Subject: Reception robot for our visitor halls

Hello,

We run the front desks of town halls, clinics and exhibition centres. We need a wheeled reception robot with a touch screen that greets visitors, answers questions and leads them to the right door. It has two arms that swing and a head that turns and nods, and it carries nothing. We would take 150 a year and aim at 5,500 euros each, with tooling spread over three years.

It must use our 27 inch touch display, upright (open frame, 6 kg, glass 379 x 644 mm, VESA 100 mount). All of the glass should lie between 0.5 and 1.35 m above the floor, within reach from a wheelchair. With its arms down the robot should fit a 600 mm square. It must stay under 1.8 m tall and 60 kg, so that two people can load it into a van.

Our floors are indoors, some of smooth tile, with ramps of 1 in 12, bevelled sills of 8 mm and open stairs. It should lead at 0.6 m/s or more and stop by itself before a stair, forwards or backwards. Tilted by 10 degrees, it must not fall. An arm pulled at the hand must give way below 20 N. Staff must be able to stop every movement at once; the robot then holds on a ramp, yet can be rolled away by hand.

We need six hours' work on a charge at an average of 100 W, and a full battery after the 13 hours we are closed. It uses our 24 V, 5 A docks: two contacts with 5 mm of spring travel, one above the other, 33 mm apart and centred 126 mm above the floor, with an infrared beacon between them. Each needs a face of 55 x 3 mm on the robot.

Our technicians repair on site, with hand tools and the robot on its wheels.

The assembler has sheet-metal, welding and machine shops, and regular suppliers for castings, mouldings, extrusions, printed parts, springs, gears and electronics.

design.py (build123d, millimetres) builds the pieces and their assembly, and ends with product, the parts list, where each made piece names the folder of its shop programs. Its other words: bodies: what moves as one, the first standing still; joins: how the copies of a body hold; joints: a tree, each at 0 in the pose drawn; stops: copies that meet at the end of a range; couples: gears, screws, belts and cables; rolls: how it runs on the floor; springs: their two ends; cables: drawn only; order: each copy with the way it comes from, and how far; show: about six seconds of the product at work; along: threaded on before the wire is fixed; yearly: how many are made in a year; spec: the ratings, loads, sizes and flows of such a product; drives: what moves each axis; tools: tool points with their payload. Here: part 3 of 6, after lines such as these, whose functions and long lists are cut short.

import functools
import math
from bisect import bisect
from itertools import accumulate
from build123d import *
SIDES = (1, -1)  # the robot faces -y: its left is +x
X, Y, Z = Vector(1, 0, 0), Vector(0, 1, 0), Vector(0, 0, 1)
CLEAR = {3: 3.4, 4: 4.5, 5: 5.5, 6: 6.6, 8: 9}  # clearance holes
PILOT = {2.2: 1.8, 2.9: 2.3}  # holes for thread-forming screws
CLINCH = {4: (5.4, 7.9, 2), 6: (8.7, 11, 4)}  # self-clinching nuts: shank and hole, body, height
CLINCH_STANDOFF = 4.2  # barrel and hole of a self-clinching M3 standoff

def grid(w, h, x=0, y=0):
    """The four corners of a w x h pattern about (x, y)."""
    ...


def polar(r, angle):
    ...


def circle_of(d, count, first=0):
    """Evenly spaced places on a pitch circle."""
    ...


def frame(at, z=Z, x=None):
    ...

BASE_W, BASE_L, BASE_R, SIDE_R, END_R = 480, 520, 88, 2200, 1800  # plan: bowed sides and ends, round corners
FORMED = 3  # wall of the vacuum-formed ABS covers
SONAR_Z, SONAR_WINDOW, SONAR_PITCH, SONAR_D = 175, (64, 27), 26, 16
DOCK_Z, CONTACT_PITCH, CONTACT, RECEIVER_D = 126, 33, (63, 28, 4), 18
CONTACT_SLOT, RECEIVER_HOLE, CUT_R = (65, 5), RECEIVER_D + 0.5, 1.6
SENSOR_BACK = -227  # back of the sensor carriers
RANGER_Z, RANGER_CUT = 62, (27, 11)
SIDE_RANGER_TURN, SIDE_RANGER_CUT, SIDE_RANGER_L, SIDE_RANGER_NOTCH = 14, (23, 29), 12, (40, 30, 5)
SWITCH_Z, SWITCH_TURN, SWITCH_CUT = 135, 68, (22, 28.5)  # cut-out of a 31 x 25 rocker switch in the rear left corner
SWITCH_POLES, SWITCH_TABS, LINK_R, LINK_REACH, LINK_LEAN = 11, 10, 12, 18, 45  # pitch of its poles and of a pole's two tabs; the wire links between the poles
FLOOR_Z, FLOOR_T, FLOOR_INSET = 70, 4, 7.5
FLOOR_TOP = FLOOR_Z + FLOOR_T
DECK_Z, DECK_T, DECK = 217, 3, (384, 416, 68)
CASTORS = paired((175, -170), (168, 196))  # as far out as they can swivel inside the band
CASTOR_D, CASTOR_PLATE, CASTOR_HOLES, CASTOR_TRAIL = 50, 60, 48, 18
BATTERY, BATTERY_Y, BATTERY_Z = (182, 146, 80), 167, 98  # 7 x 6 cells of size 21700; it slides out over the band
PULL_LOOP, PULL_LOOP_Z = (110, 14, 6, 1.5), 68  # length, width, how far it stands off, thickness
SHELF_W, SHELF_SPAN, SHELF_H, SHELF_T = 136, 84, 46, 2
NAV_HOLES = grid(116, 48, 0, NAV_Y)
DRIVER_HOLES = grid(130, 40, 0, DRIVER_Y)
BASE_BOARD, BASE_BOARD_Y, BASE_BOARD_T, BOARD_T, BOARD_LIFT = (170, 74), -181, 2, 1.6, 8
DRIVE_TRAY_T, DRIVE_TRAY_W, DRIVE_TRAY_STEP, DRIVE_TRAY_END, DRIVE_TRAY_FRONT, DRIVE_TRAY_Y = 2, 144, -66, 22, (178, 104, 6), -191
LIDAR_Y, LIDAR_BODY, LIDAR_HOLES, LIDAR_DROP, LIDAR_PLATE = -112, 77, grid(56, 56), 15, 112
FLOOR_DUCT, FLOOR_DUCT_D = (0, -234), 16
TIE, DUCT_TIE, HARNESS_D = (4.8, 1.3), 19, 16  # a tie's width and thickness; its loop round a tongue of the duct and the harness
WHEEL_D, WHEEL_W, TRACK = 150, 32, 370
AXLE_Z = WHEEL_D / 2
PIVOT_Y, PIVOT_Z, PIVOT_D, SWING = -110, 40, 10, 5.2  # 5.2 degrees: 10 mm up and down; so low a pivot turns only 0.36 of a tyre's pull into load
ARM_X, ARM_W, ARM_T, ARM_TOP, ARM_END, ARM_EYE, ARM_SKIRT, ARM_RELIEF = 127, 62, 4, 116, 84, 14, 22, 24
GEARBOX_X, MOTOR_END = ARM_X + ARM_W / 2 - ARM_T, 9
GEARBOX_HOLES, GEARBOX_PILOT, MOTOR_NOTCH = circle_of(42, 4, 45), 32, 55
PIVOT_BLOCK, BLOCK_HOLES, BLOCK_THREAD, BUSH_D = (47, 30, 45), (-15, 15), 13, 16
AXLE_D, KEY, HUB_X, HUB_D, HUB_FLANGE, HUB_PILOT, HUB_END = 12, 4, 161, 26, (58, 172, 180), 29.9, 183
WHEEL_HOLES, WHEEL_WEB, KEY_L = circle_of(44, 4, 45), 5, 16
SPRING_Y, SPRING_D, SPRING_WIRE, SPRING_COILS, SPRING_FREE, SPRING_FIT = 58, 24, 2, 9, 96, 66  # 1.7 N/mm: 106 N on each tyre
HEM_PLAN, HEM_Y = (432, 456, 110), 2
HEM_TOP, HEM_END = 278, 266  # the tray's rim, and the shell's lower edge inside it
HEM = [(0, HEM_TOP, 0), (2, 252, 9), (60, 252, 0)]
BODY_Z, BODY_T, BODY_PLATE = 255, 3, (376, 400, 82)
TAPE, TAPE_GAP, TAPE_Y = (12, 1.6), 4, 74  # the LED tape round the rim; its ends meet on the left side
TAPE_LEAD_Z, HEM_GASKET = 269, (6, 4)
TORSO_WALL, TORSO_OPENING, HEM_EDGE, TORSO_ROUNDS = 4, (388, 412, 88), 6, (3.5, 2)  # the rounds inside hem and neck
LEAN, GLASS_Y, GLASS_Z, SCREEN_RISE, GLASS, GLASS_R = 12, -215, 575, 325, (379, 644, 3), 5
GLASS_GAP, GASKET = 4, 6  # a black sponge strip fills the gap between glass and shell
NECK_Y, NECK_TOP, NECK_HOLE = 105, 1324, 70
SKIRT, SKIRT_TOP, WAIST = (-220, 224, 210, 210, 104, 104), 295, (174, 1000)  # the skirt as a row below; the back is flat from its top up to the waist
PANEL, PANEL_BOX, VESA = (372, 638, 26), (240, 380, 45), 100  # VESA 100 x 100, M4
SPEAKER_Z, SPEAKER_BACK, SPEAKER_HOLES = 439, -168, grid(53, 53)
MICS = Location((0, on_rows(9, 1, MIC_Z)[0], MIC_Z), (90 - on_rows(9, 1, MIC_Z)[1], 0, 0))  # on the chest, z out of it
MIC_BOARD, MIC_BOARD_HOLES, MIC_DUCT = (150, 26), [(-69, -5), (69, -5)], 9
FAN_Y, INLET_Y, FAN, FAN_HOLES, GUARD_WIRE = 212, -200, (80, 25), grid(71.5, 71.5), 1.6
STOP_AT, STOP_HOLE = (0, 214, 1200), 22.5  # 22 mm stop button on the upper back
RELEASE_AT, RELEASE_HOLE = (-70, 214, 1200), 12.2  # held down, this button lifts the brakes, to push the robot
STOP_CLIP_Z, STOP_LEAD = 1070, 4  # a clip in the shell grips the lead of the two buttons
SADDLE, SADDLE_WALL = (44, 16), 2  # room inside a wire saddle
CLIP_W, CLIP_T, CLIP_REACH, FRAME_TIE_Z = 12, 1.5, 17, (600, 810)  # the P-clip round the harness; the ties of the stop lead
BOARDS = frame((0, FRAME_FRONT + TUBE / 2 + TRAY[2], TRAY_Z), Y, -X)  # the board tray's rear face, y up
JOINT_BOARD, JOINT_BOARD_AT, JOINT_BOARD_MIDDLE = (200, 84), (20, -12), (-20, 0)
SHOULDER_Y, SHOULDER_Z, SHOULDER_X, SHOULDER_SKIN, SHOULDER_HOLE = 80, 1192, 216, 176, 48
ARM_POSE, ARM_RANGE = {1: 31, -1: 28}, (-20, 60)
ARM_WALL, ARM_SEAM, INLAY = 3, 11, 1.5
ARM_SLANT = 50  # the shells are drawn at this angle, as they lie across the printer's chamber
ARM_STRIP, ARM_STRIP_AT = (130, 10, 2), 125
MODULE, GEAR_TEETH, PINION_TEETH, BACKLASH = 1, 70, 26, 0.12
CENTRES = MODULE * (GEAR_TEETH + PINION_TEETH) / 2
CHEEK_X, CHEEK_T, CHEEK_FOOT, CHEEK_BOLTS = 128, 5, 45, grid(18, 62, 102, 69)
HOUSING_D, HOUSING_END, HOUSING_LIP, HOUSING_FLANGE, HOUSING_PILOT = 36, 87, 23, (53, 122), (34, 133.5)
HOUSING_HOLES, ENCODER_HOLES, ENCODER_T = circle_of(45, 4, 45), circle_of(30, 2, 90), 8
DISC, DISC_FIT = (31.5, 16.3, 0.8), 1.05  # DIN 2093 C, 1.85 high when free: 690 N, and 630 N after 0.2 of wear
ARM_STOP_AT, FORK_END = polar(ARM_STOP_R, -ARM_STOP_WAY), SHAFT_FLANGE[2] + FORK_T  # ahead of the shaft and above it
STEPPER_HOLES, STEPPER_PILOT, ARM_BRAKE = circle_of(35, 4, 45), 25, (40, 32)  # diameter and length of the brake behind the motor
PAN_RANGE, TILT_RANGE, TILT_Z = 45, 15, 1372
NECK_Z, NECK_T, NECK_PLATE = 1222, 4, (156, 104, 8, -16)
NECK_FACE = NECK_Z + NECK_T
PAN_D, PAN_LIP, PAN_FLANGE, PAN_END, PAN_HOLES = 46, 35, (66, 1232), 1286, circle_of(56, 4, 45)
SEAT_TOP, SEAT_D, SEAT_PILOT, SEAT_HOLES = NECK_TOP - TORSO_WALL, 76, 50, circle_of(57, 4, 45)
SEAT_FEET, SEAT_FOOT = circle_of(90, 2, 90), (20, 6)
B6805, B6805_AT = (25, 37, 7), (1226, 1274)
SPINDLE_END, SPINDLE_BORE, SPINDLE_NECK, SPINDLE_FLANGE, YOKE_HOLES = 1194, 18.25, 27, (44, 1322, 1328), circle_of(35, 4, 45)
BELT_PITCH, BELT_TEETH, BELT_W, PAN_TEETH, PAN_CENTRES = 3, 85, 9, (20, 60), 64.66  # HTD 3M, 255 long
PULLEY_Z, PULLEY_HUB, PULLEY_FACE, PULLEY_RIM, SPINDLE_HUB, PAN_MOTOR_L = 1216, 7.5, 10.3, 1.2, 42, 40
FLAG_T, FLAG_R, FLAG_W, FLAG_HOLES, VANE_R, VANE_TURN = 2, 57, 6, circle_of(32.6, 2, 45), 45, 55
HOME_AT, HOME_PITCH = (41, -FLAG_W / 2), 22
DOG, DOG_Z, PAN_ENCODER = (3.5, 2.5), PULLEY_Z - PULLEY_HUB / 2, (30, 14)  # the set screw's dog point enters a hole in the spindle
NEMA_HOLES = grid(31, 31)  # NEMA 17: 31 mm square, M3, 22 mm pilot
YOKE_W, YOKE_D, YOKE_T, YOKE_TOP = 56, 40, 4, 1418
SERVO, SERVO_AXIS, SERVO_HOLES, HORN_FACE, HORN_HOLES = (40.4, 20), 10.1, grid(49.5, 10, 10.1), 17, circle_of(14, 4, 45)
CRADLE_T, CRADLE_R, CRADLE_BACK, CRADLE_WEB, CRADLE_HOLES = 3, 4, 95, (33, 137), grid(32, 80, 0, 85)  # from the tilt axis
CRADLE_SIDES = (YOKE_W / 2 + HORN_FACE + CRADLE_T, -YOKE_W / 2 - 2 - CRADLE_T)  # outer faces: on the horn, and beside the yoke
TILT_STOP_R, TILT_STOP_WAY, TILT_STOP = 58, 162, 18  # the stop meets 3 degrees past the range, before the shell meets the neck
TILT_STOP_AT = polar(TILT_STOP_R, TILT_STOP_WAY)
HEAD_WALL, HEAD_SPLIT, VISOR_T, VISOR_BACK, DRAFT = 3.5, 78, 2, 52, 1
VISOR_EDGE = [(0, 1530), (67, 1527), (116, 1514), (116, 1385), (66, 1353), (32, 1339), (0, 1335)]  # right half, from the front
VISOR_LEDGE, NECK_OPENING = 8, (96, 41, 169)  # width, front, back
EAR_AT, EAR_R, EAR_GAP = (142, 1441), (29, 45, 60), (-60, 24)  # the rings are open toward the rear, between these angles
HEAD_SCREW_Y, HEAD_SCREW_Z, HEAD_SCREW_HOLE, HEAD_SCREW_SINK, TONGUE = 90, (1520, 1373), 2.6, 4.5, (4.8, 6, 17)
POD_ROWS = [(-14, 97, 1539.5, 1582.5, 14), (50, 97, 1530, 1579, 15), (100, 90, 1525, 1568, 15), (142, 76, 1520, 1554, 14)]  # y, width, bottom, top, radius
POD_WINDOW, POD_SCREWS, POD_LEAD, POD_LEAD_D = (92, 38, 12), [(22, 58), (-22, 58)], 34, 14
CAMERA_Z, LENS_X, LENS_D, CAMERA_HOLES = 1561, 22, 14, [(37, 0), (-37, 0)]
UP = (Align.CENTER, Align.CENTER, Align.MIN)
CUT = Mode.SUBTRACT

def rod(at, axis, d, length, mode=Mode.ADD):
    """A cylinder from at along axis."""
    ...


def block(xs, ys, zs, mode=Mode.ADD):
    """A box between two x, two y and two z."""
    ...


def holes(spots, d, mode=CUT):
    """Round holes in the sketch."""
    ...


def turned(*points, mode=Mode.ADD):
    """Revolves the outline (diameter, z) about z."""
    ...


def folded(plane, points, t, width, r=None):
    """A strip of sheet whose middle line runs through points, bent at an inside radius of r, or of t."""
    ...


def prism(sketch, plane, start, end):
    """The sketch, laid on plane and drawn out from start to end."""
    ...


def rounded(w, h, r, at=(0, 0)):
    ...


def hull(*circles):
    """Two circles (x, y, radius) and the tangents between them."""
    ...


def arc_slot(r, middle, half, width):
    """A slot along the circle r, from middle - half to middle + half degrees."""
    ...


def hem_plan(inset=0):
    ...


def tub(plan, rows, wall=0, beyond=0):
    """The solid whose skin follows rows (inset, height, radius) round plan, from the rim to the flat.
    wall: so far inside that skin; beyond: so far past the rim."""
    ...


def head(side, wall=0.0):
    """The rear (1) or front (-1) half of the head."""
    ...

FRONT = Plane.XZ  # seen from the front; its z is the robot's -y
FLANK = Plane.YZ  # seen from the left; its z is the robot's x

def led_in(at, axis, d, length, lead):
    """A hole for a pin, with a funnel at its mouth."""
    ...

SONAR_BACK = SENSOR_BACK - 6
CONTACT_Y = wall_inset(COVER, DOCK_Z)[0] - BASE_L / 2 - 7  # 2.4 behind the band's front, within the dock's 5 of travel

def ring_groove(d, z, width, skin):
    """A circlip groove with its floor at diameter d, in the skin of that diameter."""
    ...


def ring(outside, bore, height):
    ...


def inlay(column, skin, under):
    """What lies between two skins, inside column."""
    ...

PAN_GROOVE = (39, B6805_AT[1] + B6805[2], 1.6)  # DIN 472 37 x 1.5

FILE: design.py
SPINDLE_OUTLINE = [(B6805[0] - 1.6, SPINDLE_END), (B6805[0], SPINDLE_END + 0.8), (B6805[0], PAN_GROOVE[1]), (SPINDLE_NECK, PAN_GROOVE[1]), (SPINDLE_NECK, SPINDLE_FLANGE[1]),
                   (SPINDLE_FLANGE[0], SPINDLE_FLANGE[1]), (SPINDLE_FLANGE[0], SPINDLE_FLANGE[2] - 0.5), (SPINDLE_FLANGE[0] - 1, SPINDLE_FLANGE[2]),
                   (21.8, SPINDLE_FLANGE[2]), (21.8, SPINDLE_FLANGE[2] + 1.5), (20.8, SPINDLE_FLANGE[2] + 2)]
SPINDLE_GROOVE = (23.9, B6805_AT[0] - 1.3, 1.3)  # DIN 471 25 x 1.2


def make_pan_spindle():  # hollow, for the head's leads
    with BuildPart() as spindle:
        turned((SPINDLE_BORE, SPINDLE_END), *SPINDLE_OUTLINE, (SPINDLE_BORE, SPINDLE_OUTLINE[-1][1]))
        ring_groove(*SPINDLE_GROOVE, B6805[0] + 1)
        rod((0, 0, DOG_Z), X, DOG[0] + 0.05, B6805[0], CUT)
        for x, y in YOKE_HOLES:
            rod((x, y, SPINDLE_FLANGE[1]), Z, 4, SPINDLE_FLANGE[2] - SPINDLE_FLANGE[1], CUT)
    return spindle.part


def make_pan_flag():  # its vane lies under the home sensor over one half of the range, its edge is home, and its finger meets a neck post at each end
    with BuildPart() as flag:
        with BuildSketch():
            Circle(VANE_R)
            Polygon((0, 0), (2 * VANE_R, 0), polar(2 * VANE_R, VANE_TURN), align=None, mode=Mode.INTERSECT)
            Circle(SPINDLE_HUB / 2)
            add(rounded(FLAG_R, FLAG_W, 1.5, (FLAG_R / 2, 0)))
            Circle(B6805[0] / 2 + 0.2, mode=CUT)
            holes(FLAG_HOLES, CLEAR[3])
        extrude(amount=FLAG_T)
    return flag.part


def make_neck_seat():
    """Stands on the neck plate, round the pan housing; the torso shell hangs on its top"""
    bore, (w, t), low, reach = PAN_D + 0.3, SEAT_FOOT, PAN_FLANGE[1] + 8, NECK_PLATE[1] / 2
    with BuildPart() as seat:
        with BuildSketch(FLANK):
            Polygon((PAN_FLANGE[0] / 2 + 1, NECK_FACE), (reach, NECK_FACE), (reach, NECK_FACE + t), (40, NECK_FACE + t), (40, low + 6), (PAN_D / 2, PAN_END - 6), (PAN_D / 2, low),
                    (PAN_FLANGE[0] / 2 + 1, PAN_FLANGE[1] + 1), align=None)
            mirror(about=Plane.YZ)
        extrude(amount=w / 2, both=True)
        turned((0, low), (54, low), (54, SEAT_TOP - 22), (SEAT_D, SEAT_TOP - 8), (SEAT_D, SEAT_TOP - 0.5), (SEAT_D - 1, SEAT_TOP), (SEAT_PILOT, SEAT_TOP),
               (SEAT_PILOT, SEAT_TOP + 2.5), (SEAT_PILOT - 1, SEAT_TOP + 3), (0, SEAT_TOP + 3))
        led_in((0, 0, low), Z, bore, NECK_TOP - low, 1)
        for x, y in SEAT_FEET:
            rod((x, y, NECK_FACE), Z, CLEAR[4], t, CUT)
        for x, y in SEAT_HOLES:
            rod((x, y, SEAT_TOP), -Z, 4, 8, CUT)
    return seat.part


NECK_FLOOR = (SEAT_TOP, SEAT_TOP + 3)


def make_neck_cover():
    """Closes the neck; screwed to the seat, it centres the top of the torso and holds it down."""
    bore, plug, (low, high) = SEAT_PILOT + 0.4, NECK_HOLE - 0.6, NECK_FLOOR
    with BuildPart() as cover:
        turned((bore, low), (plug - 2, low), (plug, low + 1), (plug, NECK_TOP), (86, NECK_TOP), (86, 1342), (80, 1349), (76, 1349),
               (79, 1341), (79, NECK_TOP + 3), (plug, NECK_TOP + 2.5), (plug - 5.6, high), (bore, high))
        for x, y in SEAT_HOLES:
            rod((x, y, low), Z, CLEAR[3], high - low, CUT)
    return cover.part


def make_tilt_yoke():
    """Its origin lies on the tilt axis"""
    t, leg, foot, top = YOKE_T, (YOKE_W - YOKE_T) / 2, SPINDLE_FLANGE[2] - TILT_Z, YOKE_TOP - TILT_Z
    with BuildPart() as yoke:
        folded(Plane.XZ, [(-leg, 0), (-leg, foot + t / 2), (leg, foot + t / 2), (leg, top)], t, YOKE_D)
        fillet(yoke.edges().filter_by(Axis.X).group_by(Axis.Z)[-1], 8)
        add(prism(hull((0, 0, YOKE_D / 2), (*TILT_STOP_AT, 8)), FLANK, -YOKE_W / 2, t - YOKE_W / 2))
        rod((0, 0, foot), Z, 22, t, CUT)
        for x, y in YOKE_HOLES:
            rod((x, y, foot), Z, CLEAR[4], t, CUT)
        with BuildSketch(Plane((YOKE_W / 2, 0, 0), Z, X)):  # standard servo
            add(rounded(SERVO[0] + 0.6, SERVO[1] + 0.6, 0.8, (SERVO[0] / 2 - SERVO_AXIS, 0)))
            holes(SERVO_HOLES, 4, Mode.ADD)
        extrude(amount=-t, mode=CUT)
        rod((-YOKE_W / 2, 0, 0), X, CLEAR[5], t, CUT)
        rod((-YOKE_W / 2, *TILT_STOP_AT), X, 4, t, CUT)
    return yoke.part


def make_head_cradle():
    """A channel whose web carries the rear shell and whose cheeks carry the ear lamps. Its origin lies on the tilt axis"""
    t, (left, right), (low, high), root = CRADLE_T, CRADLE_SIDES, CRADLE_WEB, CRADLE_BACK - 25
    with BuildPart() as cradle:
        folded(Plane.XY.offset((low + high) / 2), [(left - t / 2, root), (left - t / 2, CRADLE_BACK - t / 2), (right + t / 2, CRADLE_BACK - t / 2), (right + t / 2, root)],
               t, high - low, CRADLE_R)
        for x, front in ((left - t, [(-18, -6)]), (right, [(-72, -9), (-62, 46)])):
            with BuildSketch(FLANK.offset(x)) as cheek:
                Polygon((root, high), *front[::-1], (0, -16), (root, low), align=None)
                fillet([v for v in cheek.vertices() if v.X < 1], 12)
            extrude(amount=t)
        for x, z in CRADLE_HOLES:
            rod((x, CRADLE_BACK, z), -Y, CLEAR[4], t, CUT)
        with BuildSketch(FLANK.offset(left)):
            holes(HORN_HOLES, CLEAR[3], Mode.ADD)
            Circle(2.5)
        extrude(amount=-t, mode=CUT)
        with BuildSketch(FLANK.offset(right)):
            Circle(F695[1] / 2)
            add(arc_slot(TILT_STOP_R, TILT_STOP_WAY, TILT_STOP - 1, CAP_HEAD[4][0] + 2))
        extrude(amount=t, mode=CUT)
    return cradle.part


# ---------------------------------------------------------------- Head

@functools.cache
def visor_outline(grow=0):
    """The visor as seen from the front."""
    corners = [*VISOR_EDGE[1:-1], VISOR_EDGE[-1], *[(-x, z) for x, z in VISOR_EDGE[-2:0:-1]], VISOR_EDGE[0]]
    with BuildSketch() as outline:
        Polygon(*corners, align=None)
        fillet(outline.vertices(), 24)
        if grow:
            offset(amount=grow)
    return outline.sketch


def visor_column(grow=0, draft=0):
    """What lies before the visor's edge."""
    with BuildPart() as column:
        extrude(FRONT.offset(-VISOR_BACK - grow) * visor_outline(grow), 90, dir=-Y, taper=-draft)
    return column.part


def make_visor():
    return inlay(visor_column(), head(-1), head(-1, VISOR_T))


@functools.cache
def head_screws():
    """Where the four screws meet the skin: z out of it, y aft."""
    hits = [head(1).find_intersection_points(Axis((s * 150, HEAD_SCREW_Y, z), X * -s))[0] for s in SIDES for z in HEAD_SCREW_Z]
    return [frame(point, out := Vector(normal.X, 0, normal.Z), Y.cross(out)) for point, normal in hits]


def drafted(at, axis, d, length, draft, mode=Mode.ADD):
    """A rod that widens along axis by draft degrees a side."""
    with Locations(frame(at, axis)):
        Cone(d / 2, d / 2 + length * math.tan(math.radians(draft)), length, align=UP, mode=mode)


def head_side(way):
    """All that lies behind (1) or before (-1) the parting of the head."""
    with BuildPart() as side:
        block((-140, 140), (HEAD_SPLIT, HEAD_SPLIT + 200 * way), (1290, 1590))
    return side.part


def neck_notch(way):
    """The part of the neck's opening that lies in the rear (1) or front (-1) shell; it widens toward the parting."""
    w, front, back = NECK_OPENING
    outline = hull((0, HEAD_SPLIT, w / 2), (0, back - w / 2 + 2, w / 2 - 2)) if way > 0 else Pos(0, HEAD_SPLIT) * Face(Wire(Edge.make_ellipse(w / 2, HEAD_SPLIT - front)))
    return prism(outline, Plane.XY, 1290, TILT_Z - 12)


POD_SEAT = 1548


def head_ribs():
    """Ribs inside the front shell, which run on into the rear one as tongues"""
    w, t, reach = TONGUE
    with BuildPart() as ribs:
        for screw in head_screws():
            with BuildSketch(Plane(screw * frame((0, HEAD_SPLIT + reach - HEAD_SCREW_Y, 1 - HEAD_WALL - t / 2), -Y, X))):
                Rectangle(w, t + 2)
            extrude(amount=reach + 60, taper=-0.6 * DRAFT)
    return ribs.part


def head_tongues():
    with BuildPart() as tongues:
        add(head_ribs())
        add(head_side(1), mode=Mode.INTERSECT)
        add(head(1, HEAD_WALL + 0.1), mode=Mode.INTERSECT)
    return tongues.part


@functools.cache
def head_front_room():
    with BuildPart() as room:
        add(head(-1, HEAD_WALL))
        add(head_ribs(), mode=CUT)
        for x, y in POD_SCREWS:  # pads under the screw heads
            with Locations(Location((x, y, POD_SEAT), (DRAFT, 0, 0))):
                Box(9, 80, 4, align=UP, mode=CUT)
    return room.part


def visor_seat():
    """The rebate for the visor, and the opening inside its ledge."""
    return visor_column(0.2, 0.7 * DRAFT).cut(head(-1, VISOR_T)).fuse(visor_column(-VISOR_LEDGE, 3 * DRAFT))


def make_head_front():
    with BuildPart() as half:
        add(head(-1))
        add([head_front_room(), neck_notch(-1)], mode=CUT)
        add(head_tongues())
        add(visor_seat(), mode=CUT)
        for screw in head_screws():
            rod(screw.position, -Plane(screw).z_dir, PILOT[2.2], 12, CUT)
        for x, y in POD_SCREWS:
            rod((x, y, POD_SEAT - 2), Z, 3.2, 20, CUT)
        rod((0, POD_LEAD, POD_SEAT - 8), Z, POD_LEAD_D, 30, CUT)
    return half.part


def ear_ring(inner, outer, play=0):
    """A C-shaped column through the left side of the head, larger all round by play."""
    with BuildSketch() as shape:
        Circle(outer + play)
        Circle(inner - play, mode=CUT)
        with Locations(polar(1.5 * play, sum(EAR_GAP) / 2)):
            Polygon((0, 0), *[polar(2 * outer, end) for end in EAR_GAP], align=None, mode=CUT)
    return prism(shape.sketch, Plane((0, *EAR_AT), Y, X), 50, 120)


@functools.cache
def ear_recess():
    """The seat of the left ear's rings, with the holes that let the light through."""
    with BuildPart() as recess:
        add(ear_ring(EAR_R[0], EAR_R[2], 0.3).cut(head(1, INLAY)))
        for y, z in circle_of(EAR_R[0] + EAR_R[1], 10)[1:-1]:
            rod((70, EAR_AT[0] + y, EAR_AT[1] + z), X, 11, 45)
    return recess.part


@functools.cache
def head_rear_room():  # round four cored bosses with ribs between them
    seat, (half, top), (_, low) = NECK_Y + CRADLE_BACK, *CRADLE_HOLES[:2]
    with BuildPart() as room:
        add(head(1, HEAD_WALL))
        with BuildPart(mode=Mode.PRIVATE) as bosses:
            for x, z in CRADLE_HOLES:
                drafted((x, seat, TILT_Z + z), Y, 9, 40, 0.7 * DRAFT)
            for at, size in (*[((s * half, (top + low) / 2), (1.6, top - low)) for s in SIDES], *[((0, z), (2 * half, 1.6)) for z in (top, low)]):
                with BuildSketch(FRONT.offset(-seat - 4)):
                    with Locations((at[0], TILT_Z + at[1])):
                        Rectangle(*size)
                extrude(amount=-35, taper=-0.7 * DRAFT)
            for x, z in CRADLE_HOLES:
                rod((x, seat, TILT_Z + z), Y, 5, 8, CUT)
                drafted((x, seat + 8, TILT_Z + z), Y, 4.6, 32, -0.7 * DRAFT, CUT)
        add(bosses.part, mode=CUT)
    return room.part


def make_head_rear():
    with BuildPart() as half:
        add(head(1))
        add([head_rear_room(), neck_notch(1)], mode=CUT)
        add([ear_recess(), mirror(ear_recess(), Plane.YZ, mode=Mode.PRIVATE)], mode=CUT)
        with Locations(*head_screws()):
            CounterSinkHole(HEAD_SCREW_HOLE / 2, HEAD_SCREW_SINK / 2, 6, 90)
    return half.part


@functools.cache
def make_ear_light_left():
    return inlay(ear_ring(*EAR_R[:2]), head(1), head(1, INLAY))


@functools.cache
def make_ear_trim_left():
    return inlay(ear_ring(EAR_R[1] + 0.3, EAR_R[2]), head(1), head(1, INLAY))


def make_ear_light_right():
    return mirror(make_ear_light_left(), Plane.YZ)


def make_ear_trim_right():
    return mirror(make_ear_trim_left(), Plane.YZ)


def pod(wall=0):
    rows = [(y + (wall and (1, 0, 0, -4)[k] * wall), w - 2 * wall, z0 + wall, z1 - wall, r - wall) for k, (y, w, z0, z1, r) in enumerate(POD_ROWS)]
    return Solid.make_loft([FRONT.offset(-y) * rounded(w, z1 - z0, r, (0, (z0 + z1) / 2)).face().outer_wire() for y, w, z0, z1, r in rows])


POD_FRONT = POD_ROWS[0][0]
CAMERA_Y = POD_FRONT + 14


def make_camera_housing():
    with BuildPart() as room:
        add(pod(3.5))
        for x, y in POD_SCREWS:
            rod((x, y, 1510), Z, 9, 80, CUT)
        for x, z in CAMERA_HOLES:
            block((x - math.copysign(4, x), 2 * x), (CAMERA_Y, CAMERA_Y + 9), (CAMERA_Z - 4, CAMERA_Z + 4), CUT)
    with BuildPart() as housing:
        add(pod())
        add(room.part, mode=CUT)
        add(head(-1), mode=CUT)
        crown = head(-1).faces().filter_by(Axis.Y).sort_by(Axis.Y)[-1]
        add(Solid.extrude(Pos(0, -1, 0.3) * crown, Y * 80), mode=CUT)  # slides over the rear half
        w, h, r = POD_WINDOW
        add(prism(rounded(w + 0.5, h + 0.5, r + 0.25, (0, CAMERA_Z)), FRONT, -POD_FRONT - 2, 1 - POD_FRONT), mode=CUT)
        add(prism(rounded(w - 5, h - 8, r - 4, (0, CAMERA_Z)), FRONT, -POD_FRONT - 5, 1 - POD_FRONT), mode=CUT)
        for x, y in POD_SCREWS:
            rod((x, y, POD_SEAT), Z, PILOT[2.9], 19, CUT)
        for x, z in CAMERA_HOLES:
            rod((x, CAMERA_Y, CAMERA_Z), Y, PILOT[2.2], 9, CUT)
    return housing.part


def make_camera_window():
    with BuildPart() as window:
        with BuildSketch():
            RectangleRounded(*POD_WINDOW)
            holes([(s * LENS_X, 0) for s in SIDES], LENS_D + 0.6)
        extrude(amount=2)
    return window.part


# ---------------------------------------------------------------- Standard parts

CAP_HEAD = {3: (5.5, 2.5), 4: (7, 3), 5: (8.5, 4), 6: (10, 5), 8: (13, 6)}  # head, key
BUTTON_HEAD = {3: (5.7, 2), 4: (7.6, 2.5), 5: (9.5, 3), 6: (10.5, 4)}
FLATS, NUT = {3: 5.5, 4: 7, 5: 8, 16: 24}, {4: (3.2, 5), 5: (4.7, 6.2), 16: (8, 8)}  # across flats; height without and with the collar
WASHER = {3: (3.2, 7, 0.5), 4: (4.3, 9, 0.8), 5: (5.3, 10, 1), 8: (8.4, 16, 1.6)}  # bore, outside, thickness


def hexagon(flats, z, height, mode=Mode.ADD):
    with BuildSketch(Plane.XY.offset(z)) as outline:
        RegularPolygon(flats / 2, 6, major_radius=False)
    extrude(outline.sketch, height, mode=mode)


def shank(d, length):
    return [(0, -length), (0.78 * d, -length), (d, 0.12 * d - length), (d, 0)]


@functools.cache
def standard(norm, d, length=0):
    """A screw bears on z = 0 and points down; nuts, washers and dowels stand on z = 0; inserts and set screws hang from it."""
    with BuildPart() as part:
        if norm == "ISO4762":
            head, key = CAP_HEAD[d]
            turned(*shank(d, length), (head, 0), (head, 0.9 * d), (head - 0.2 * d, d), (0, d))
            hexagon(key, 0.45 * d, d, CUT)
        elif norm == "ISO7380":
            head, key = BUTTON_HEAD[d]
            turned(*shank(d, length), (head, 0), (head, 0.08 * d), (0.9 * head, 0.23 * d), (0.7 * head, 0.42 * d), (0.45 * head, 0.55 * d), (0, 0.55 * d))
            hexagon(key, 0.22 * d, d, CUT)
        elif norm in ("TAPPING", "ISO7050"):  # pan head, countersunk
            top = [(d, 0), (1.9 * d, 0), (1.9 * d, 0.48 * d), (1.25 * d, 0.83 * d), (0, 0.83 * d)] if norm == "TAPPING" else [(d, -0.45 * d), (1.9 * d, 0), (0, 0)]
            turned((0, -length), (0.2 * d, -length), (d, 0.8 * d - length), *top)
            for w, h in ((0.5, 0.1), (0.1, 0.5)):
                block((-w * d, w * d), (-h * d, h * d), (top[-1][1] - 0.45 * d, d), CUT)
        elif norm == "ISO10642":
            turned(*shank(d, length)[:-1], (d, -0.62 * d), (2.24 * d, 0), (0, 0))
            hexagon(BUTTON_HEAD[d][1], -0.37 * d, d, CUT)
        elif norm == "STUD":  # self-clinching, as is the standoff: flush with the sheet's far face
            turned((0, 0), (d, 0), (d, length - 0.12 * d), (0.78 * d, length), (0, length))
        elif norm == "STANDOFF":
            add(ring(CLINCH_STANDOFF, d, length))
        elif norm == "ISO4026":
            turned(*shank(d, length), (0, 0))
            hexagon(d / 2, 0, -0.39 * length, CUT)
        elif norm == "ISO2338":
            turned((0, 0), (0.8 * d, 0), (d, 0.1 * d), (d, length - 0.1 * d), (0.8 * d, length), (0, length))
        elif norm == "ISO4028":
            turned((0, -length), (DOG[0], -length), (DOG[0], DOG[1] - length), (d, DOG[1] - length), (d, 0), (0, 0))
            hexagon(d / 2, 0, -0.3 * length, CUT)
        elif norm == "CLINCH":
            hole, body, high = CLINCH[d]
            turned((d, -0.9), (hole, -0.9), (hole, 0), (body, 0), (body, high), (d, high))
        elif norm == "INSERT":
            turned((d, 0), (d + 1, 0), (d + 1, -length), (d, -length))
        elif norm == "ISO7089":
            add(ring(WASHER[d][1], WASHER[d][0], WASHER[d][2]))
        else:  # nuts: ISO10511 with a nylon collar, ISO4035 thin
            high, collar = NUT[d]
            hexagon(FLATS[d], 0, high)
            rod((0, 0, 0), Z, 0.9 * FLATS[d], collar)
            rod((0, 0, 0), Z, d, collar, CUT)
    return part.part


@functools.cache
def standoff(d, length, stud=0):
    with BuildPart() as post:
        hexagon(FLATS[d], 0, length)
        depth = 2 * d if stud else min(length / 2, 2.5 * d)
        rod((0, 0, length), -Z, d, depth, CUT)
        if stud:
            rod((0, 0, 0), -Z, d, stud)
        else:
            rod((0, 0, 0), Z, d, depth, CUT)
    return post.part


@functools.cache
def circlip(groove, t, width, lug, gap, way):
    """Sprung into its groove: way 1 on a shaft (DIN 471), -1 in a bore (DIN 472)."""
    r = groove / 2
    with BuildPart() as clip:
        with BuildSketch():
            Circle(max(r, r + way * lug))
            Circle(min(r, r + way * lug), mode=CUT)
            with BuildSketch(mode=Mode.PRIVATE) as band:
                with Locations((0, 0.2 * width * way)):
                    Circle(r + way * 0.8 * width)
                if way < 0:
                    add(Circle(2 * r, mode=Mode.PRIVATE).cut(band.sketch), mode=Mode.REPLACE)
                Rectangle(gap + 2 * lug, 2 * r + lug, align=(Align.CENTER, Align.MAX))
            add(band.sketch, mode=Mode.INTERSECT)
            Rectangle(gap, 2 * r + lug, align=(Align.CENTER, Align.MAX), mode=CUT)
            holes([polar(r + way * lug / 2, -90 + s * math.degrees(math.asin((gap + lug) / (2 * r + way * lug)))) for s in SIDES], 0.45 * lug)
        extrude(amount=t)
    return clip.part


@functools.cache
def outer_ring(bearing, inner, flange=0):
    """With its seals, which lie a little below the faces."""
    _, d, w = bearing
    seal = (d + inner) / 2 + 1
    with BuildPart() as outer:
        turned((inner, 0.3), (seal, 0.3), (seal, 0), *([(flange, 0), (flange, 1), (d, 1)] if flange else [(d - 0.6, 0), (d, 0.3)]),
               (d, w - 0.3), (d - 0.6, w), (seal, w), (seal, w - 0.3), (inner, w - 0.3))
    return outer.part


F695, INNER_6001, INNER_6805, INNER_695 = (5, 13, 4), 17.1, 28.8, 7.4


def make_pivot_bush():
    with BuildPart() as bush:
        turned((PIVOT_D, 3), (22, 3), (22, 0), (BUSH_D, 0), (BUSH_D, -6.6), (BUSH_D - 0.8, -7), (PIVOT_D, -7))
    return bush.part


def make_disc_spring():  # as fitted
    outside, bore, t = DISC
    with BuildPart() as disc:
        turned((outside, 0), (outside, t), (bore, DISC_FIT), (bore, DISC_FIT - t))
    return disc.part


@functools.cache
def cable_tie(w, deep, r):
    """Closed round a w x deep bundle with corners of radius r; its head lies at +x."""
    wide, t = TIE
    with BuildPart() as tie:
        with BuildSketch():
            for grow, mode in ((t, Mode.ADD), (0, CUT)):
                if 2 * r < deep:
                    RectangleRounded(w + 2 * grow, deep + 2 * grow, r + grow, mode=mode)
                elif w > deep:
                    SlotOverall(w + 2 * grow, deep + 2 * grow, mode=mode)
                else:
                    Circle(r + grow, mode=mode)
        extrude(amount=wide / 2, both=True)
        block((w / 2 + t / 4, w / 2 + 5.6), (-4, 4), (-4, 4))
    return tie.part


def make_harness_clip():  # its screw stands on the origin; the leads run along y
    with BuildPart() as p_clip:
        with BuildSketch(Plane.XZ):
            with Locations((-CLIP_W / 2, 0)):
                Rectangle(CLIP_REACH + CLIP_W / 2, 2 * CLIP_T, align=Align.MIN)
            with Locations((CLIP_REACH, HARNESS_D / 2 + CLIP_T)):
                Circle(HARNESS_D / 2 + CLIP_T)
                Circle(HARNESS_D / 2, mode=CUT)
        extrude(amount=CLIP_W / 2, both=True)
        rod((0, 0, 0), Z, 5.2, 2 * CLIP_T, CUT)
    return p_clip.part


def make_lead_clip():  # sticks on with z = 0; the lead runs along y
    with BuildPart() as lead_clip:
        add(prism(rounded(19, 19, 2), Plane.XY, 0, CLIP_T))
        rod((0, -5, STOP_LEAD), Y, STOP_LEAD + 2 * CLIP_T, 10)
        rod((0, -5, STOP_LEAD), Y, STOP_LEAD, 10, CUT)
        block((-1, 1), (-5, 5), (STOP_LEAD, 2 * STOP_LEAD), CUT)
    return lead_clip.part

def make_snap_bushing():
    d = FLOOR_DUCT_D - 0.1
    with BuildPart() as bushing:
        turned((12.7, 1.6), (18.3, 1.6), (18.3, 0), (d, 0), (d, -FLOOR_T - 0.1), (d + 1, -FLOOR_T - 0.3), (d - 0.8, -FLOOR_T - 2.5), (12.7, -FLOOR_T - 2.5))
    return bushing.part


def make_wire_saddle():  # sticks on with z = 0; the leads run along y
    (w, high), t = SADDLE, SADDLE_WALL
    with BuildPart() as saddle:
        with BuildSketch(Plane.XZ):
            with Locations((0, high / 2 + t)):
                RectangleRounded(w + 2 * t, high + 2 * t, 2 * t)
                RectangleRounded(w, high, t, mode=CUT)
            with Locations((0, high + t)):
                Rectangle(1, 3 * t, mode=CUT)
        extrude(amount=3, both=True)
        add(prism(rounded(w + 2 * t, 14, 2), Plane.XY, 0, t))
    return saddle.part


# ---------------------------------------------------------------- Bought units: wheels and drives

CASTOR_AXLE = (-CASTOR_TRAIL, 0, CASTOR_D / 2 - FLOOR_Z)


@functools.cache
def make_castor_plate():
    with BuildPart() as plate:
        with BuildSketch():
            RectangleRounded(CASTOR_PLATE, CASTOR_PLATE, 5)
            holes(grid(CASTOR_HOLES, CASTOR_HOLES), 6.2)
        extrude(amount=-2)
        turned((0, -2), (28.8, -2), (36.8, -5.6), (8, -5.6), (8, -12.2), (11.6, -12.2), (7.2, -14), (0, -14))  # upper race and king pin
    return plate.part


@functools.cache
def make_castor_fork():
    x, _, z = CASTOR_AXLE
    with BuildPart() as fork:
        folded(Plane.YZ, [(-13.5, -60), (-13.5, -11), (13.5, -11), (13.5, -60)], 2, 80)
        with BuildSketch(Plane.XZ):
            Polygon((20, -10), (-20, -10), (x - 7.7, z), (x + 6, z - 5), (20, -18), align=None)
            holes([(x, z)], 15.6, Mode.ADD)
        extrude(amount=20, both=True, mode=Mode.INTERSECT)
        turned((8.2, -10), (40, -10), (36.8, -6), (8.2, -6))  # lower race
        rod((0, 0, -14), Z, 8.2, 10, CUT)
        rod((x, -18, z), Y, 6, 36)
        for s in SIDES:
            rod((x, s * 14.5, z), Y * s, 10, 3.9)
    return fork.part


@functools.cache
def make_castor_wheel():
    half = [(6.2, 12.3), (14.8, 12.3), (14.8, 4), (33, 4), (33, 9.4), (38, 10), (CASTOR_D - 5, 10), (CASTOR_D, 7)]
    with BuildPart() as wheel:
        turned(*half, *[(d, -z) for d, z in half[::-1]])
    return wheel.part


def make_wheel_motor():
    """z along the axle from the robot's middle: encoder cap, brake, motor, gearhead."""
    with BuildPart() as case:
        turned((0, MOTOR_END), (42, MOTOR_END), (44, MOTOR_END + 1), (44, 19), (48, 19), (48, 40), (52, 40), (52, 99), (50, 99.5), (52, 100), (52, GEARBOX_X),
               (GEARBOX_PILOT, GEARBOX_X), (GEARBOX_PILOT, GEARBOX_X + 3), (15.1, GEARBOX_X + 3), (15.1, GEARBOX_X - 20), (0, GEARBOX_X - 20))
        for x, y in GEARBOX_HOLES:
            rod((x, y, GEARBOX_X), -Z, 5, 10, CUT)
    return case.part


def key_outline():
    with BuildSketch(Plane.YZ.offset(AXLE_D / 2 - 2.5)) as slot:
        with Locations((0, (HUB_X + HUB_END) / 2 - 1)):
            SlotOverall(KEY_L, KEY, rotation=90)
    return slot.sketch


def make_wheel_motor_shaft():
    with BuildPart() as shaft:
        turned((0, GEARBOX_X - 19.9), (15, GEARBOX_X - 19.9), (15, HUB_X), (AXLE_D, HUB_X), (AXLE_D, HUB_END - 1.5), (AXLE_D - 1, HUB_END - 1), (0, HUB_END - 1))
        extrude(key_outline(), KEY, mode=CUT)
        rod((0, 0, HUB_END - 1), -Z, 5, 12.5, CUT)
    return shaft.part


def make_wheel_key():
    with BuildPart() as key:
        extrude(key_outline(), KEY)
    return key.part


WEB_OUT, TYRE_IN = HUB_FLANGE[2] + WHEEL_WEB, (TRACK - WHEEL_W) / 2


def make_wheel_rim():
    a, b = TYRE_IN, TYRE_IN + WHEEL_W
    with BuildPart() as rim:
        turned((30, HUB_FLANGE[2]), (114, HUB_FLANGE[2]), (114, a), (120, a), (120, b), (114, b), (114, WEB_OUT), (30, WEB_OUT))
        with BuildSketch(Plane.XY.offset(WEB_OUT)):
            holes(WHEEL_HOLES, CLEAR[5], Mode.ADD)
            holes(circle_of(86, 6), 22, Mode.ADD)
        extrude(amount=-WHEEL_WEB, mode=CUT)
    return rim.part


def make_tyre():
    with BuildPart() as tyre:
        turned((120, TYRE_IN), (WHEEL_D, TYRE_IN), (WHEEL_D, TYRE_IN + WHEEL_W), (120, TYRE_IN + WHEEL_W))
        fillet(tyre.edges().filter_by(GeomType.CIRCLE).group_by(SortBy.RADIUS)[-1], 6)
    return tyre.part


def nema17(z, length):
    with BuildSketch(Plane.XY.offset(z)) as square:
        Rectangle(42.3, 42.3)
        chamfer(square.vertices(), 4.5)
    extrude(square.sketch, -length)


@functools.cache
def flatted_shaft(d, start, end, flat):
    with BuildPart() as shaft:
        turned((0, start), (d, start), (d, end - 0.4), (d - 0.8, end), (0, end))
        block((d / 2 - 0.5, d), (-d, d), (end - flat, end), CUT)
    return shaft.part


def make_shoulder_motor():
    with BuildPart() as case:
        turned((0, -33), (42, -33), (42, 0), (STEPPER_PILOT, 0), (STEPPER_PILOT, 2), (8.1, 2), (8.1, -14), (0, -14))
        nema17(-33, 40)
        rod((0, 0, -73), -Z, *ARM_BRAKE)
        for x, y in STEPPER_HOLES:
            rod((x, y, 0), -Z, 4, 8, CUT)
    return case.part


def make_pan_motor():
    with BuildPart() as case:
        nema17(0, PAN_MOTOR_L)
        rod((0, 0, -PAN_MOTOR_L), -Z, *PAN_ENCODER)
        rod((0, 0, 0), Z, 22, 2)
        rod((0, 0, 2), -Z, 5.1, 9, CUT)
        for x, y in NEMA_HOLES:
            rod((x, y, 0), -Z, 3, 4.5, CUT)
    return case.part


def make_shoulder_encoder():
    with BuildPart() as case:
        turned((13, 0), (HOUSING_D, 0), (HOUSING_D, ENCODER_T), (13, ENCODER_T), (13, ENCODER_T - 1), (20.2, ENCODER_T - 1), (20.2, 1), (13, 1))
        for x, y in ENCODER_HOLES:
            rod((x, y, 0), Z, 3.2, ENCODER_T, CUT)
    return case.part


def pitch_radius(teeth):
    return teeth * BELT_PITCH / (2 * math.pi)


def pulley(teeth, hub, bore, screw):
    """The hub's end lies on z = 0; a set screw points along x."""
    tip, top = pitch_radius(teeth) - 0.38, PULLEY_HUB + 2 * PULLEY_RIM + PULLEY_FACE
    with BuildPart() as wheel:
        with BuildSketch(Plane.XY.offset(PULLEY_HUB)):
            Circle(tip)
            with PolarLocations(tip, teeth):
                SlotOverall(2.56, 2, mode=CUT)
        extrude(amount=top - PULLEY_HUB)
        for z in (PULLEY_HUB, top - PULLEY_RIM):
            rod((0, 0, z), Z, round(2 * tip + 4.5), PULLEY_RIM)
        rod((0, 0, 0), Z, hub, PULLEY_HUB)
        rod((0, 0, 0), Z, bore, top, CUT)
        rod((0, 0, PULLEY_HUB / 2), X, screw, hub, CUT)
    return wheel.part


def make_motor_pulley():
    return pulley(PAN_TEETH[0], 14, 5, 3)


def make_spindle_pulley():
    with BuildPart() as wheel:
        add(pulley(PAN_TEETH[1], SPINDLE_HUB, B6805[0], 5))
        for x, y in FLAG_HOLES:
            rod((x, -y, 0), Z, 3, 6, CUT)
    return wheel.part


def make_pan_belt():  # its teeth lie in the pulleys' grooves; drawn from land to back
    with BuildPart() as belt:
        with BuildSketch():
            for over, mode in ((0.8, Mode.ADD), (-0.38, CUT)):
                add(hull((-PAN_CENTRES, 0, pitch_radius(PAN_TEETH[0]) + over), (0, 0, pitch_radius(PAN_TEETH[1]) + over)), mode=mode)
        extrude(amount=BELT_W / 2, both=True)
    return belt.part


def make_tilt_servo():
    """The ears' underside lies on z = 0, the longer end at +x."""
    middle = SERVO[0] / 2 - SERVO_AXIS
    with BuildPart() as case:
        add(prism(rounded(*SERVO, 1, (middle, 0)), Plane.XY, -26.7, 10))
        with BuildSketch():
            add(rounded(54.5, SERVO[1], 1.6, (middle, 0)))
            holes(SERVO_HOLES, 4.4)
        extrude(amount=2.5)
        rod((0, 0, 10), Z, 13, 1.6)
        rod((0, 0, 4), Z, 6, 8, CUT)
    return case.part


def make_servo_horn():  # output spline with its round metal horn
    with BuildPart() as horn:
        turned((0, 4.1), (5.9, 4.1), (5.9, 12), (9, 12), (9, HORN_FACE - 3), (21, HORN_FACE - 3), (21, HORN_FACE), (0, HORN_FACE))
        for x, y in HORN_HOLES:
            rod((x, y, HORN_FACE), -Z, 3, 3, CUT)
    return horn.part


# ---------------------------------------------------------------- Bought units: supply, computers, sensors, lights

def make_battery():  # with a webbing loop to pull it by
    length, w, off, t = PULL_LOOP
    with BuildPart() as pack:
        Box(*BATTERY, align=UP)
        fillet(pack.edges(), 4)
        with BuildSketch(Plane.XY.offset(PULL_LOOP_Z)):
            with Locations((0, BATTERY[1] / 2)):
                SlotOverall(length, 2 * off)
                SlotOverall(length - 2 * t, 2 * (off - t), mode=CUT)
        extrude(amount=w / 2, both=True)
    return pack.part


@functools.cache
def flanged_case(size, fixings, at=(0, 0)):
    """A finned box on a 2 mm flange"""
    w, deep, high = size
    spots = [(x - at[0], y - at[1]) for x, y in fixings]
    with BuildPart() as case:
        with BuildSketch():
            RectangleRounded(2 * spots[0][0] + 12, deep, 3)
            holes(spots, CLEAR[4] + 0.3)
        extrude(amount=2)
        add(prism(rounded(w, deep, 3), Plane.XY, 2, high))
        with Locations((0, 0, high)):
            with GridLocations(8, 0, int(w / 8) - 2, 1):
                Box(4, deep, 8, mode=CUT)
    return case.part


def make_lidar():
    with BuildPart() as lidar:
        add(prism(rounded(LIDAR_BODY, LIDAR_BODY, 12), Plane.XY, 0, 19))
        turned((0, 19), (70, 19), (68, 37), (63, 40), (0, 40))
        for x, y in LIDAR_HOLES:
            rod((x, y, 0), Z, 3, 7, CUT)
    return lidar.part


@functools.cache
def small_sensor(size, pitch):
    """A moulded body with two eyes between two ears"""
    w, deep, high = size
    with BuildPart() as sensor:
        with BuildSketch():
            SlotOverall(pitch + 8, 8)
            holes([(s * pitch / 2, 0) for s in SIDES], CLEAR[3])
        extrude(amount=2)
        add(prism(rounded(w, deep, 1.5), Plane.XY, 0, high))
        for s in SIDES:
            rod((s * w / 4, 0, high), -Z, w / 3, 1, CUT)
    return sensor.part


def make_home_sensor():  # looks down through the neck plate
    with BuildPart() as sensor:
        add(small_sensor((12, 10, 7), HOME_PITCH))
        rod((0, 0, 0), -Z, 6.4, NECK_T + 1.5)
    return sensor.part


def make_sonar():
    with BuildPart() as module:
        with BuildSketch():
            RectangleRounded(2 * SONAR_PITCH + 10, 22, 2)
            holes([(s * SONAR_PITCH, 0) for s in SIDES], 3.2)
        extrude(amount=-BOARD_T)
        for s in SIDES:
            rod((s * SONAR_PITCH / 2, 0, 0), Z, SONAR_D, 14)
            rod((s * SONAR_PITCH / 2, 0, 14), -Z, SONAR_D - 3, 1.5, CUT)
        block((-6, 6), (-9, -3), (-BOARD_T - 7, -BOARD_T))
    return module.part


def make_dock_receiver():
    with BuildPart() as receiver:
        rod((0, 0, 0), Z, RECEIVER_D, SENSOR_BACK - CONTACT_Y - 2)
        fillet(receiver.edges().sort_by(Axis.Z)[-1], 5)
    return receiver.part


def snap_body(cut, depth):
    """What passes the cut-out of a 3 mm wall, with a barb at each end."""
    add(prism(rounded(cut[0] - 0.3, cut[1] - 0.3, CUT_R), Plane.XY, -depth, 0))
    end = max(cut) / 2 - 0.2
    with BuildSketch(Plane.XZ if cut[0] > cut[1] else Plane.YZ) as barbs:
        for s in SIDES:
            Polygon(*[(s * end, -FORMED - 0.15), (s * (end + 0.7), -FORMED - 0.3), (s * end, -0.65 * depth)][::-s], align=None)
    extrude(barbs.sketch, 0.22 * min(cut), both=True)


def make_front_ranger():
    with BuildPart() as ranger:
        add(prism(rounded(RANGER_CUT[0] + 2, RANGER_CUT[1] + 2, 1.5), Plane.XY, 0, 1.5))
        snap_body(RANGER_CUT, 14)
        for s in SIDES:
            add(prism(rounded(9, 7, 1, (s * 6.5, 0)), Plane.XY, 0.5, 2), mode=CUT)
    return ranger.part


def make_side_ranger():
    w, high = SIDE_RANGER_CUT
    with BuildPart() as ranger:
        add(prism(rounded(w + 2, high + 2, 1.5), Plane.XY, 0, 2))
        snap_body(SIDE_RANGER_CUT, SIDE_RANGER_L)
        add(prism(rounded(w - 8, high - 10, 1), Plane.XY, 0.5, 2), mode=CUT)
    return ranger.part


def make_main_switch():
    with BuildPart() as housing:
        add(prism(rounded(25, 31, 1), Plane.XY, 0, 2.2))
        snap_body(SWITCH_CUT, 17)
        block((-10, 10), (-13.1, 13.1), (-5.6, 3), CUT)
        rod((-10.4, 0, 1.1), X, 1.3, 20.8, CUT)
        for x, y in grid(SWITCH_POLES, SWITCH_TABS, 0, -SWITCH_TABS / 2):
            block((x - 3.15, x + 3.15), (y - 0.4, y + 0.4), (-26, -17))
    return housing.part


def make_switch_rocker():  # switched on
    with BuildPart() as rocker:
        with BuildSketch(Plane.YZ):
            with Locations(Location((0, 1.1), -8)):
                Polygon((0, 1.4), (-12.4, 3.2), (-12.6, -2), (12.6, -2), (12.4, 3.2), align=None)
        extrude(amount=9.85, both=True)
        rod((-10.3, 0, 1.1), X, 1.2, 20.6)
    return rocker.part


def make_charge_socket():
    with BuildPart() as socket:
        turned((0, -7.5), (16, -7.5), (16, -2.5), (19, -2.5), (19, 0), (16, 0), (16, 11.5), (13.2, 11.5), (13.2, 1), (0, 1))
        for s in SIDES:
            rod((s * 3.8, 0, -12), Z, 2, 21.5)
    return socket.part


@functools.cache
def panel_nut(d, outside, height):
    with BuildPart() as nut:
        hexagon(outside, 0, height)
        rod((0, 0, 0), Z, d, height, CUT)
    return nut.part


def make_stop_button():
    with BuildPart() as collar:
        turned((0, -13), (22, -13), (22, 0), (29.5, 0), (29.5, 10), (27.5, 11), (18.3, 11), (18.3, 5), (0, 5))
    return collar.part


def make_stop_button_head():
    with BuildPart() as mushroom:
        turned((0, 10), (18, 10), (18, 20), (40, 20), (40, 39), (0, 39))
        fillet(mushroom.edges().sort_by(Axis.Z)[-1], 9.5)
    return mushroom.part


def make_stop_contacts():
    with BuildPart() as contacts:
        add(prism(rounded(29.5, 29.5, 2), Plane.XY, -19, -13))
        for s in SIDES:
            block((s * 0.15, s * 9.85), (-19, 19), (-47, -19))
    return contacts.part


def make_release_button():
    with BuildPart() as barrel:
        turned((0, -18), (10, -18), (10, -12), (12, -12), (12, 0), (14, 0), (14, 0.7), (12.4, 1.5), (9.2, 1.5), (9.2, -2.6), (0, -2.6))
        for s in SIDES:
            block((s * 2.25, s * 2.75), (-1.1, 1.1), (-23, -18))
    return barrel.part


def make_release_cap():
    with BuildPart() as cap:
        turned((0, -1), (9, -1), (9, 1.5), (8.4, 1.8), (0, 1.8))
    return cap.part


def make_release_nut():  # drawn as on its data sheet, behind a panel of 2
    with BuildPart() as nut:
        hexagon(14, -5, 3)
        rod((0, 0, -5), Z, 12.08, 3, CUT)
    return nut.part


@functools.cache
def in_line_plug(size):
    w, deep, length = size
    with BuildPart() as pair:
        add(prism(rounded(w, deep, 0.5), Plane.XY, 0, 0.7 * length))
        add(prism(rounded(w - 1, deep - 1, 0.5), Plane.XY, 0, length))
    return pair.part


def make_screen_gasket():  # sticks round the edge of the glass; drawn at its free thickness
    with BuildPart() as gasket:
        with BuildSketch(Plane.XY.offset(-0.5)):
            RectangleRounded(GLASS[0] + 2 * GASKET, GLASS[1] + 2 * GASKET, GLASS_R + GASKET)
            RectangleRounded(*GLASS[:2], GLASS_R, mode=CUT)
        extrude(amount=-GASKET)
    return gasket.part


def make_touch_glass():
    with BuildPart() as glass:
        add(prism(rounded(*GLASS[:2], GLASS_R), Plane.XY, -GLASS[2], 0))
        block((-168, 168), (-299, 299), (-GLASS[2], 0), CUT)  # the lit area
    return glass.part


def make_display():
    with BuildPart() as panel:
        block((-168, 168), (-299, 299), (-GLASS[2], 0))
        add(prism(rounded(*PANEL[:2], 4), Plane.XY, -PANEL[2], -GLASS[2]))
        add(prism(rounded(*PANEL_BOX[:2], 10), Plane.XY, -PANEL_BOX[2], -PANEL[2]))
        fillet(panel.faces().sort_by(Axis.Z)[0].edges(), 3)
        for x, y in grid(VESA, VESA):
            rod((x, y, -PANEL_BOX[2]), Z, 4, 10, CUT)
    return panel.part


def make_speaker():  # its face lies on z = 0
    with BuildPart() as speaker:
        with BuildSketch():
            RectangleRounded(66, 66, 7)
            holes(SPEAKER_HOLES, 3.6)
        extrude(amount=-2)
        turned((0, -2), (60, -2), (50, -21), (45, -21), (45, -35), (0, -35))
        turned((0, 0), (58, 0), (20, -15), (0, -12), mode=CUT)
    return speaker.part


def make_fan():
    w, deep = FAN
    with BuildPart() as fan:
        with BuildSketch(Plane.XY, Plane.XY.offset(deep - 4)):
            RectangleRounded(w, w, 3.5)
            holes(FAN_HOLES, 4.3)
        extrude(amount=4)
        rod((0, 0, 0), Z, w - 0.4, deep)
        for x, y in FAN_HOLES:
            add(Pos(x, y) * ring(7.4, 4.3, deep))
        rod((0, 0, 0), Z, 76.4, deep, CUT)
        rod((0, 0, 0), Z, 35, deep - 0.5)
        for way in (X, Y):
            rod(way * -39 + Z * 1.6, way, 3, 78)
        with PolarLocations(27, 7):
            with Locations(Location((0, 0, 14), (40, 0, 0))):
                Box(20, 18, 1)
    return fan.part


def make_fan_guard():  # its round wires are drawn square
    with BuildPart() as guard:
        with BuildSketch():
            for d in range(76, 20, -13):
                Circle((d + GUARD_WIRE) / 2)
                Circle((d - GUARD_WIRE) / 2, mode=CUT)
            for s in SIDES:
                Rectangle(2 * math.hypot(*FAN_HOLES[0]), GUARD_WIRE, rotation=45 * s)
            holes(FAN_HOLES, CLEAR[4] + 2 * GUARD_WIRE, Mode.ADD)
            holes(FAN_HOLES, CLEAR[4])
        extrude(amount=GUARD_WIRE)
    return guard.part


def round_the_rim(outside, inside, high):
    """A strip along the hem tray's rim, between two depths under its skin."""
    add(tub(hem_plan, HEM, outside))
    add(tub(hem_plan, HEM, inside, 1), mode=CUT)
    block((-BASE_W, BASE_W), (-BASE_L, BASE_L), (DECK_Z, HEM_TOP - high), CUT)


def make_hem_light():
    high, t = TAPE
    with BuildPart() as tape:
        round_the_rim(-t, 0, high)
        block((0, BASE_W), [TAPE_Y - HEM_Y + s * TAPE_GAP / 2 for s in SIDES], (BODY_Z, SKIRT_TOP), CUT)
    return tape.part


def make_hem_gasket():  # sticks inside the rim, and the shell slides in it; drawn at its free thickness
    high, t = HEM_GASKET
    with BuildPart() as gasket:
        round_the_rim(FORMED, FORMED + t, high)
    return gasket.part


def make_arm_light():
    with BuildPart() as strip:
        Box(*ARM_STRIP[:2], 0.6, align=UP)
        with GridLocations(16, 0, 8, 1):
            Box(5, 5, ARM_STRIP[2], align=UP)
    return strip.part


def make_ear_lamp():
    with BuildPart() as disc:
        rod((0, 0, 0), -Z, 76, BOARD_T)
        with PolarLocations(33, 10):
            Box(5, 5, 1.6, align=UP)
    return disc.part


def make_camera():
    with BuildPart() as module:
        with BuildSketch():
            RectangleRounded(82, 20, 3)
            holes(CAMERA_HOLES, 2.4)
        extrude(amount=BOARD_T)
        for s in SIDES:
            rod((s * LENS_X, 0, BOARD_T), Z, LENS_D, 12)
            rod((s * LENS_X, 0, BOARD_T + 12), -Z, LENS_D - 5, 0.8, CUT)
    return module.part


# ---------------------------------------------------------------- Where everything sits; of a pair, the left one comes first

HERE, FLIP = Location(), Rot(180, 0, 0)


def on(bases, spots, z):
    """Places at spots and height z in each of the frames, looking up."""
    return [base * Pos(x, y, z) for base in (bases if isinstance(bases, list) else [bases]) for x, y in spots]


def under(bases, spots, z):
    return [place * FLIP for place in on(bases, spots, z)]


def along(bases, *heights):
    return [base * Pos(0, 0, z) for base in bases for z in heights]


def moved(base, spots):
    return [(base[0] + x, base[1] + y) for x, y in spots]


AXLES = [frame((0, 0, AXLE_Z), X * s, Y) for s in SIDES]
PIVOTS = [frame((0, PIVOT_Y, PIVOT_Z), X * s, Y) for s in SIDES]
SWINGS = [Pos(s * ARM_X, PIVOT_Y, PIVOT_Z) for s in SIDES]
SPRINGS = [Pos(s * ARM_X, SPRING_Y) for s in SIDES]
SWIVELS = [Location((x, y, FLOOR_Z), (0, 0, -90)) for x, y in CASTORS]
BASE_PCB = Pos(0, BASE_BOARD_Y, FLOOR_TOP + BOARD_LIFT)
SHELF_TOP = FLOOR_TOP + SHELF_H
DRIVER_Z, NAV_Z = FLOOR_TOP + DRIVE_TRAY_T, SHELF_TOP + DRIVE_TRAY_T
UNIT_STUDS = on(HERE, DRIVER_HOLES, FLOOR_TOP) + on(HERE, NAV_HOLES, SHELF_TOP)
LIDAR = Pos(0, LIDAR_Y, DECK_Z - LIDAR_DROP)
SONAR = frame((0, SONAR_BACK, SONAR_Z), -Y, X)
DOCK = Pos(0, CONTACT_Y, DOCK_Z)
DOCK_HALF = (CONTACT_PITCH - CONTACT[2]) / 2
JOINT_PCB = BOARDS * Pos(*JOINT_BOARD_AT, BOARD_LIFT)
MIC_PCB = MICS * Location((0, 0, -TORSO_WALL - MIC_DUCT), (0, 180, 0))
SPEAKER = frame((0, SPEAKER_BACK, SPEAKER_Z), -Y, X)
STOP, RELEASE = frame(STOP_AT, Y, X), frame(RELEASE_AT, Y, X)
CHEEKS = [frame((0, SHOULDER_Y, SHOULDER_Z), X * s, -Y) for s in SIDES]
ARM_STOPS = [cheek * Pos(ARM_STOP_AT[0], s * ARM_STOP_AT[1]) for cheek, s in zip(CHEEKS, SIDES)]
HANG = {s: Vector(0, *polar(1, -90 - ARM_POSE[s])) for s in SIDES}  # the way from each shoulder to its hand
SHAFTS = [frame((0, SHOULDER_Y, SHOULDER_Z), X * s, HANG[s]) for s in SIDES]
ARMS = along(SHAFTS, SHOULDER_X)
ARM_SHELLS = [arm_at * Rot(0, 0, -s * ARM_SLANT) for arm_at, s in zip(ARMS, SIDES)]
PINIONS = [cheek * Location((CENTRES, 0, 0), (0, 0, 180 / PINION_TEETH)) for cheek in CHEEKS]
STEPPERS = on(CHEEKS, [(CENTRES, 0)], CHEEK_X)
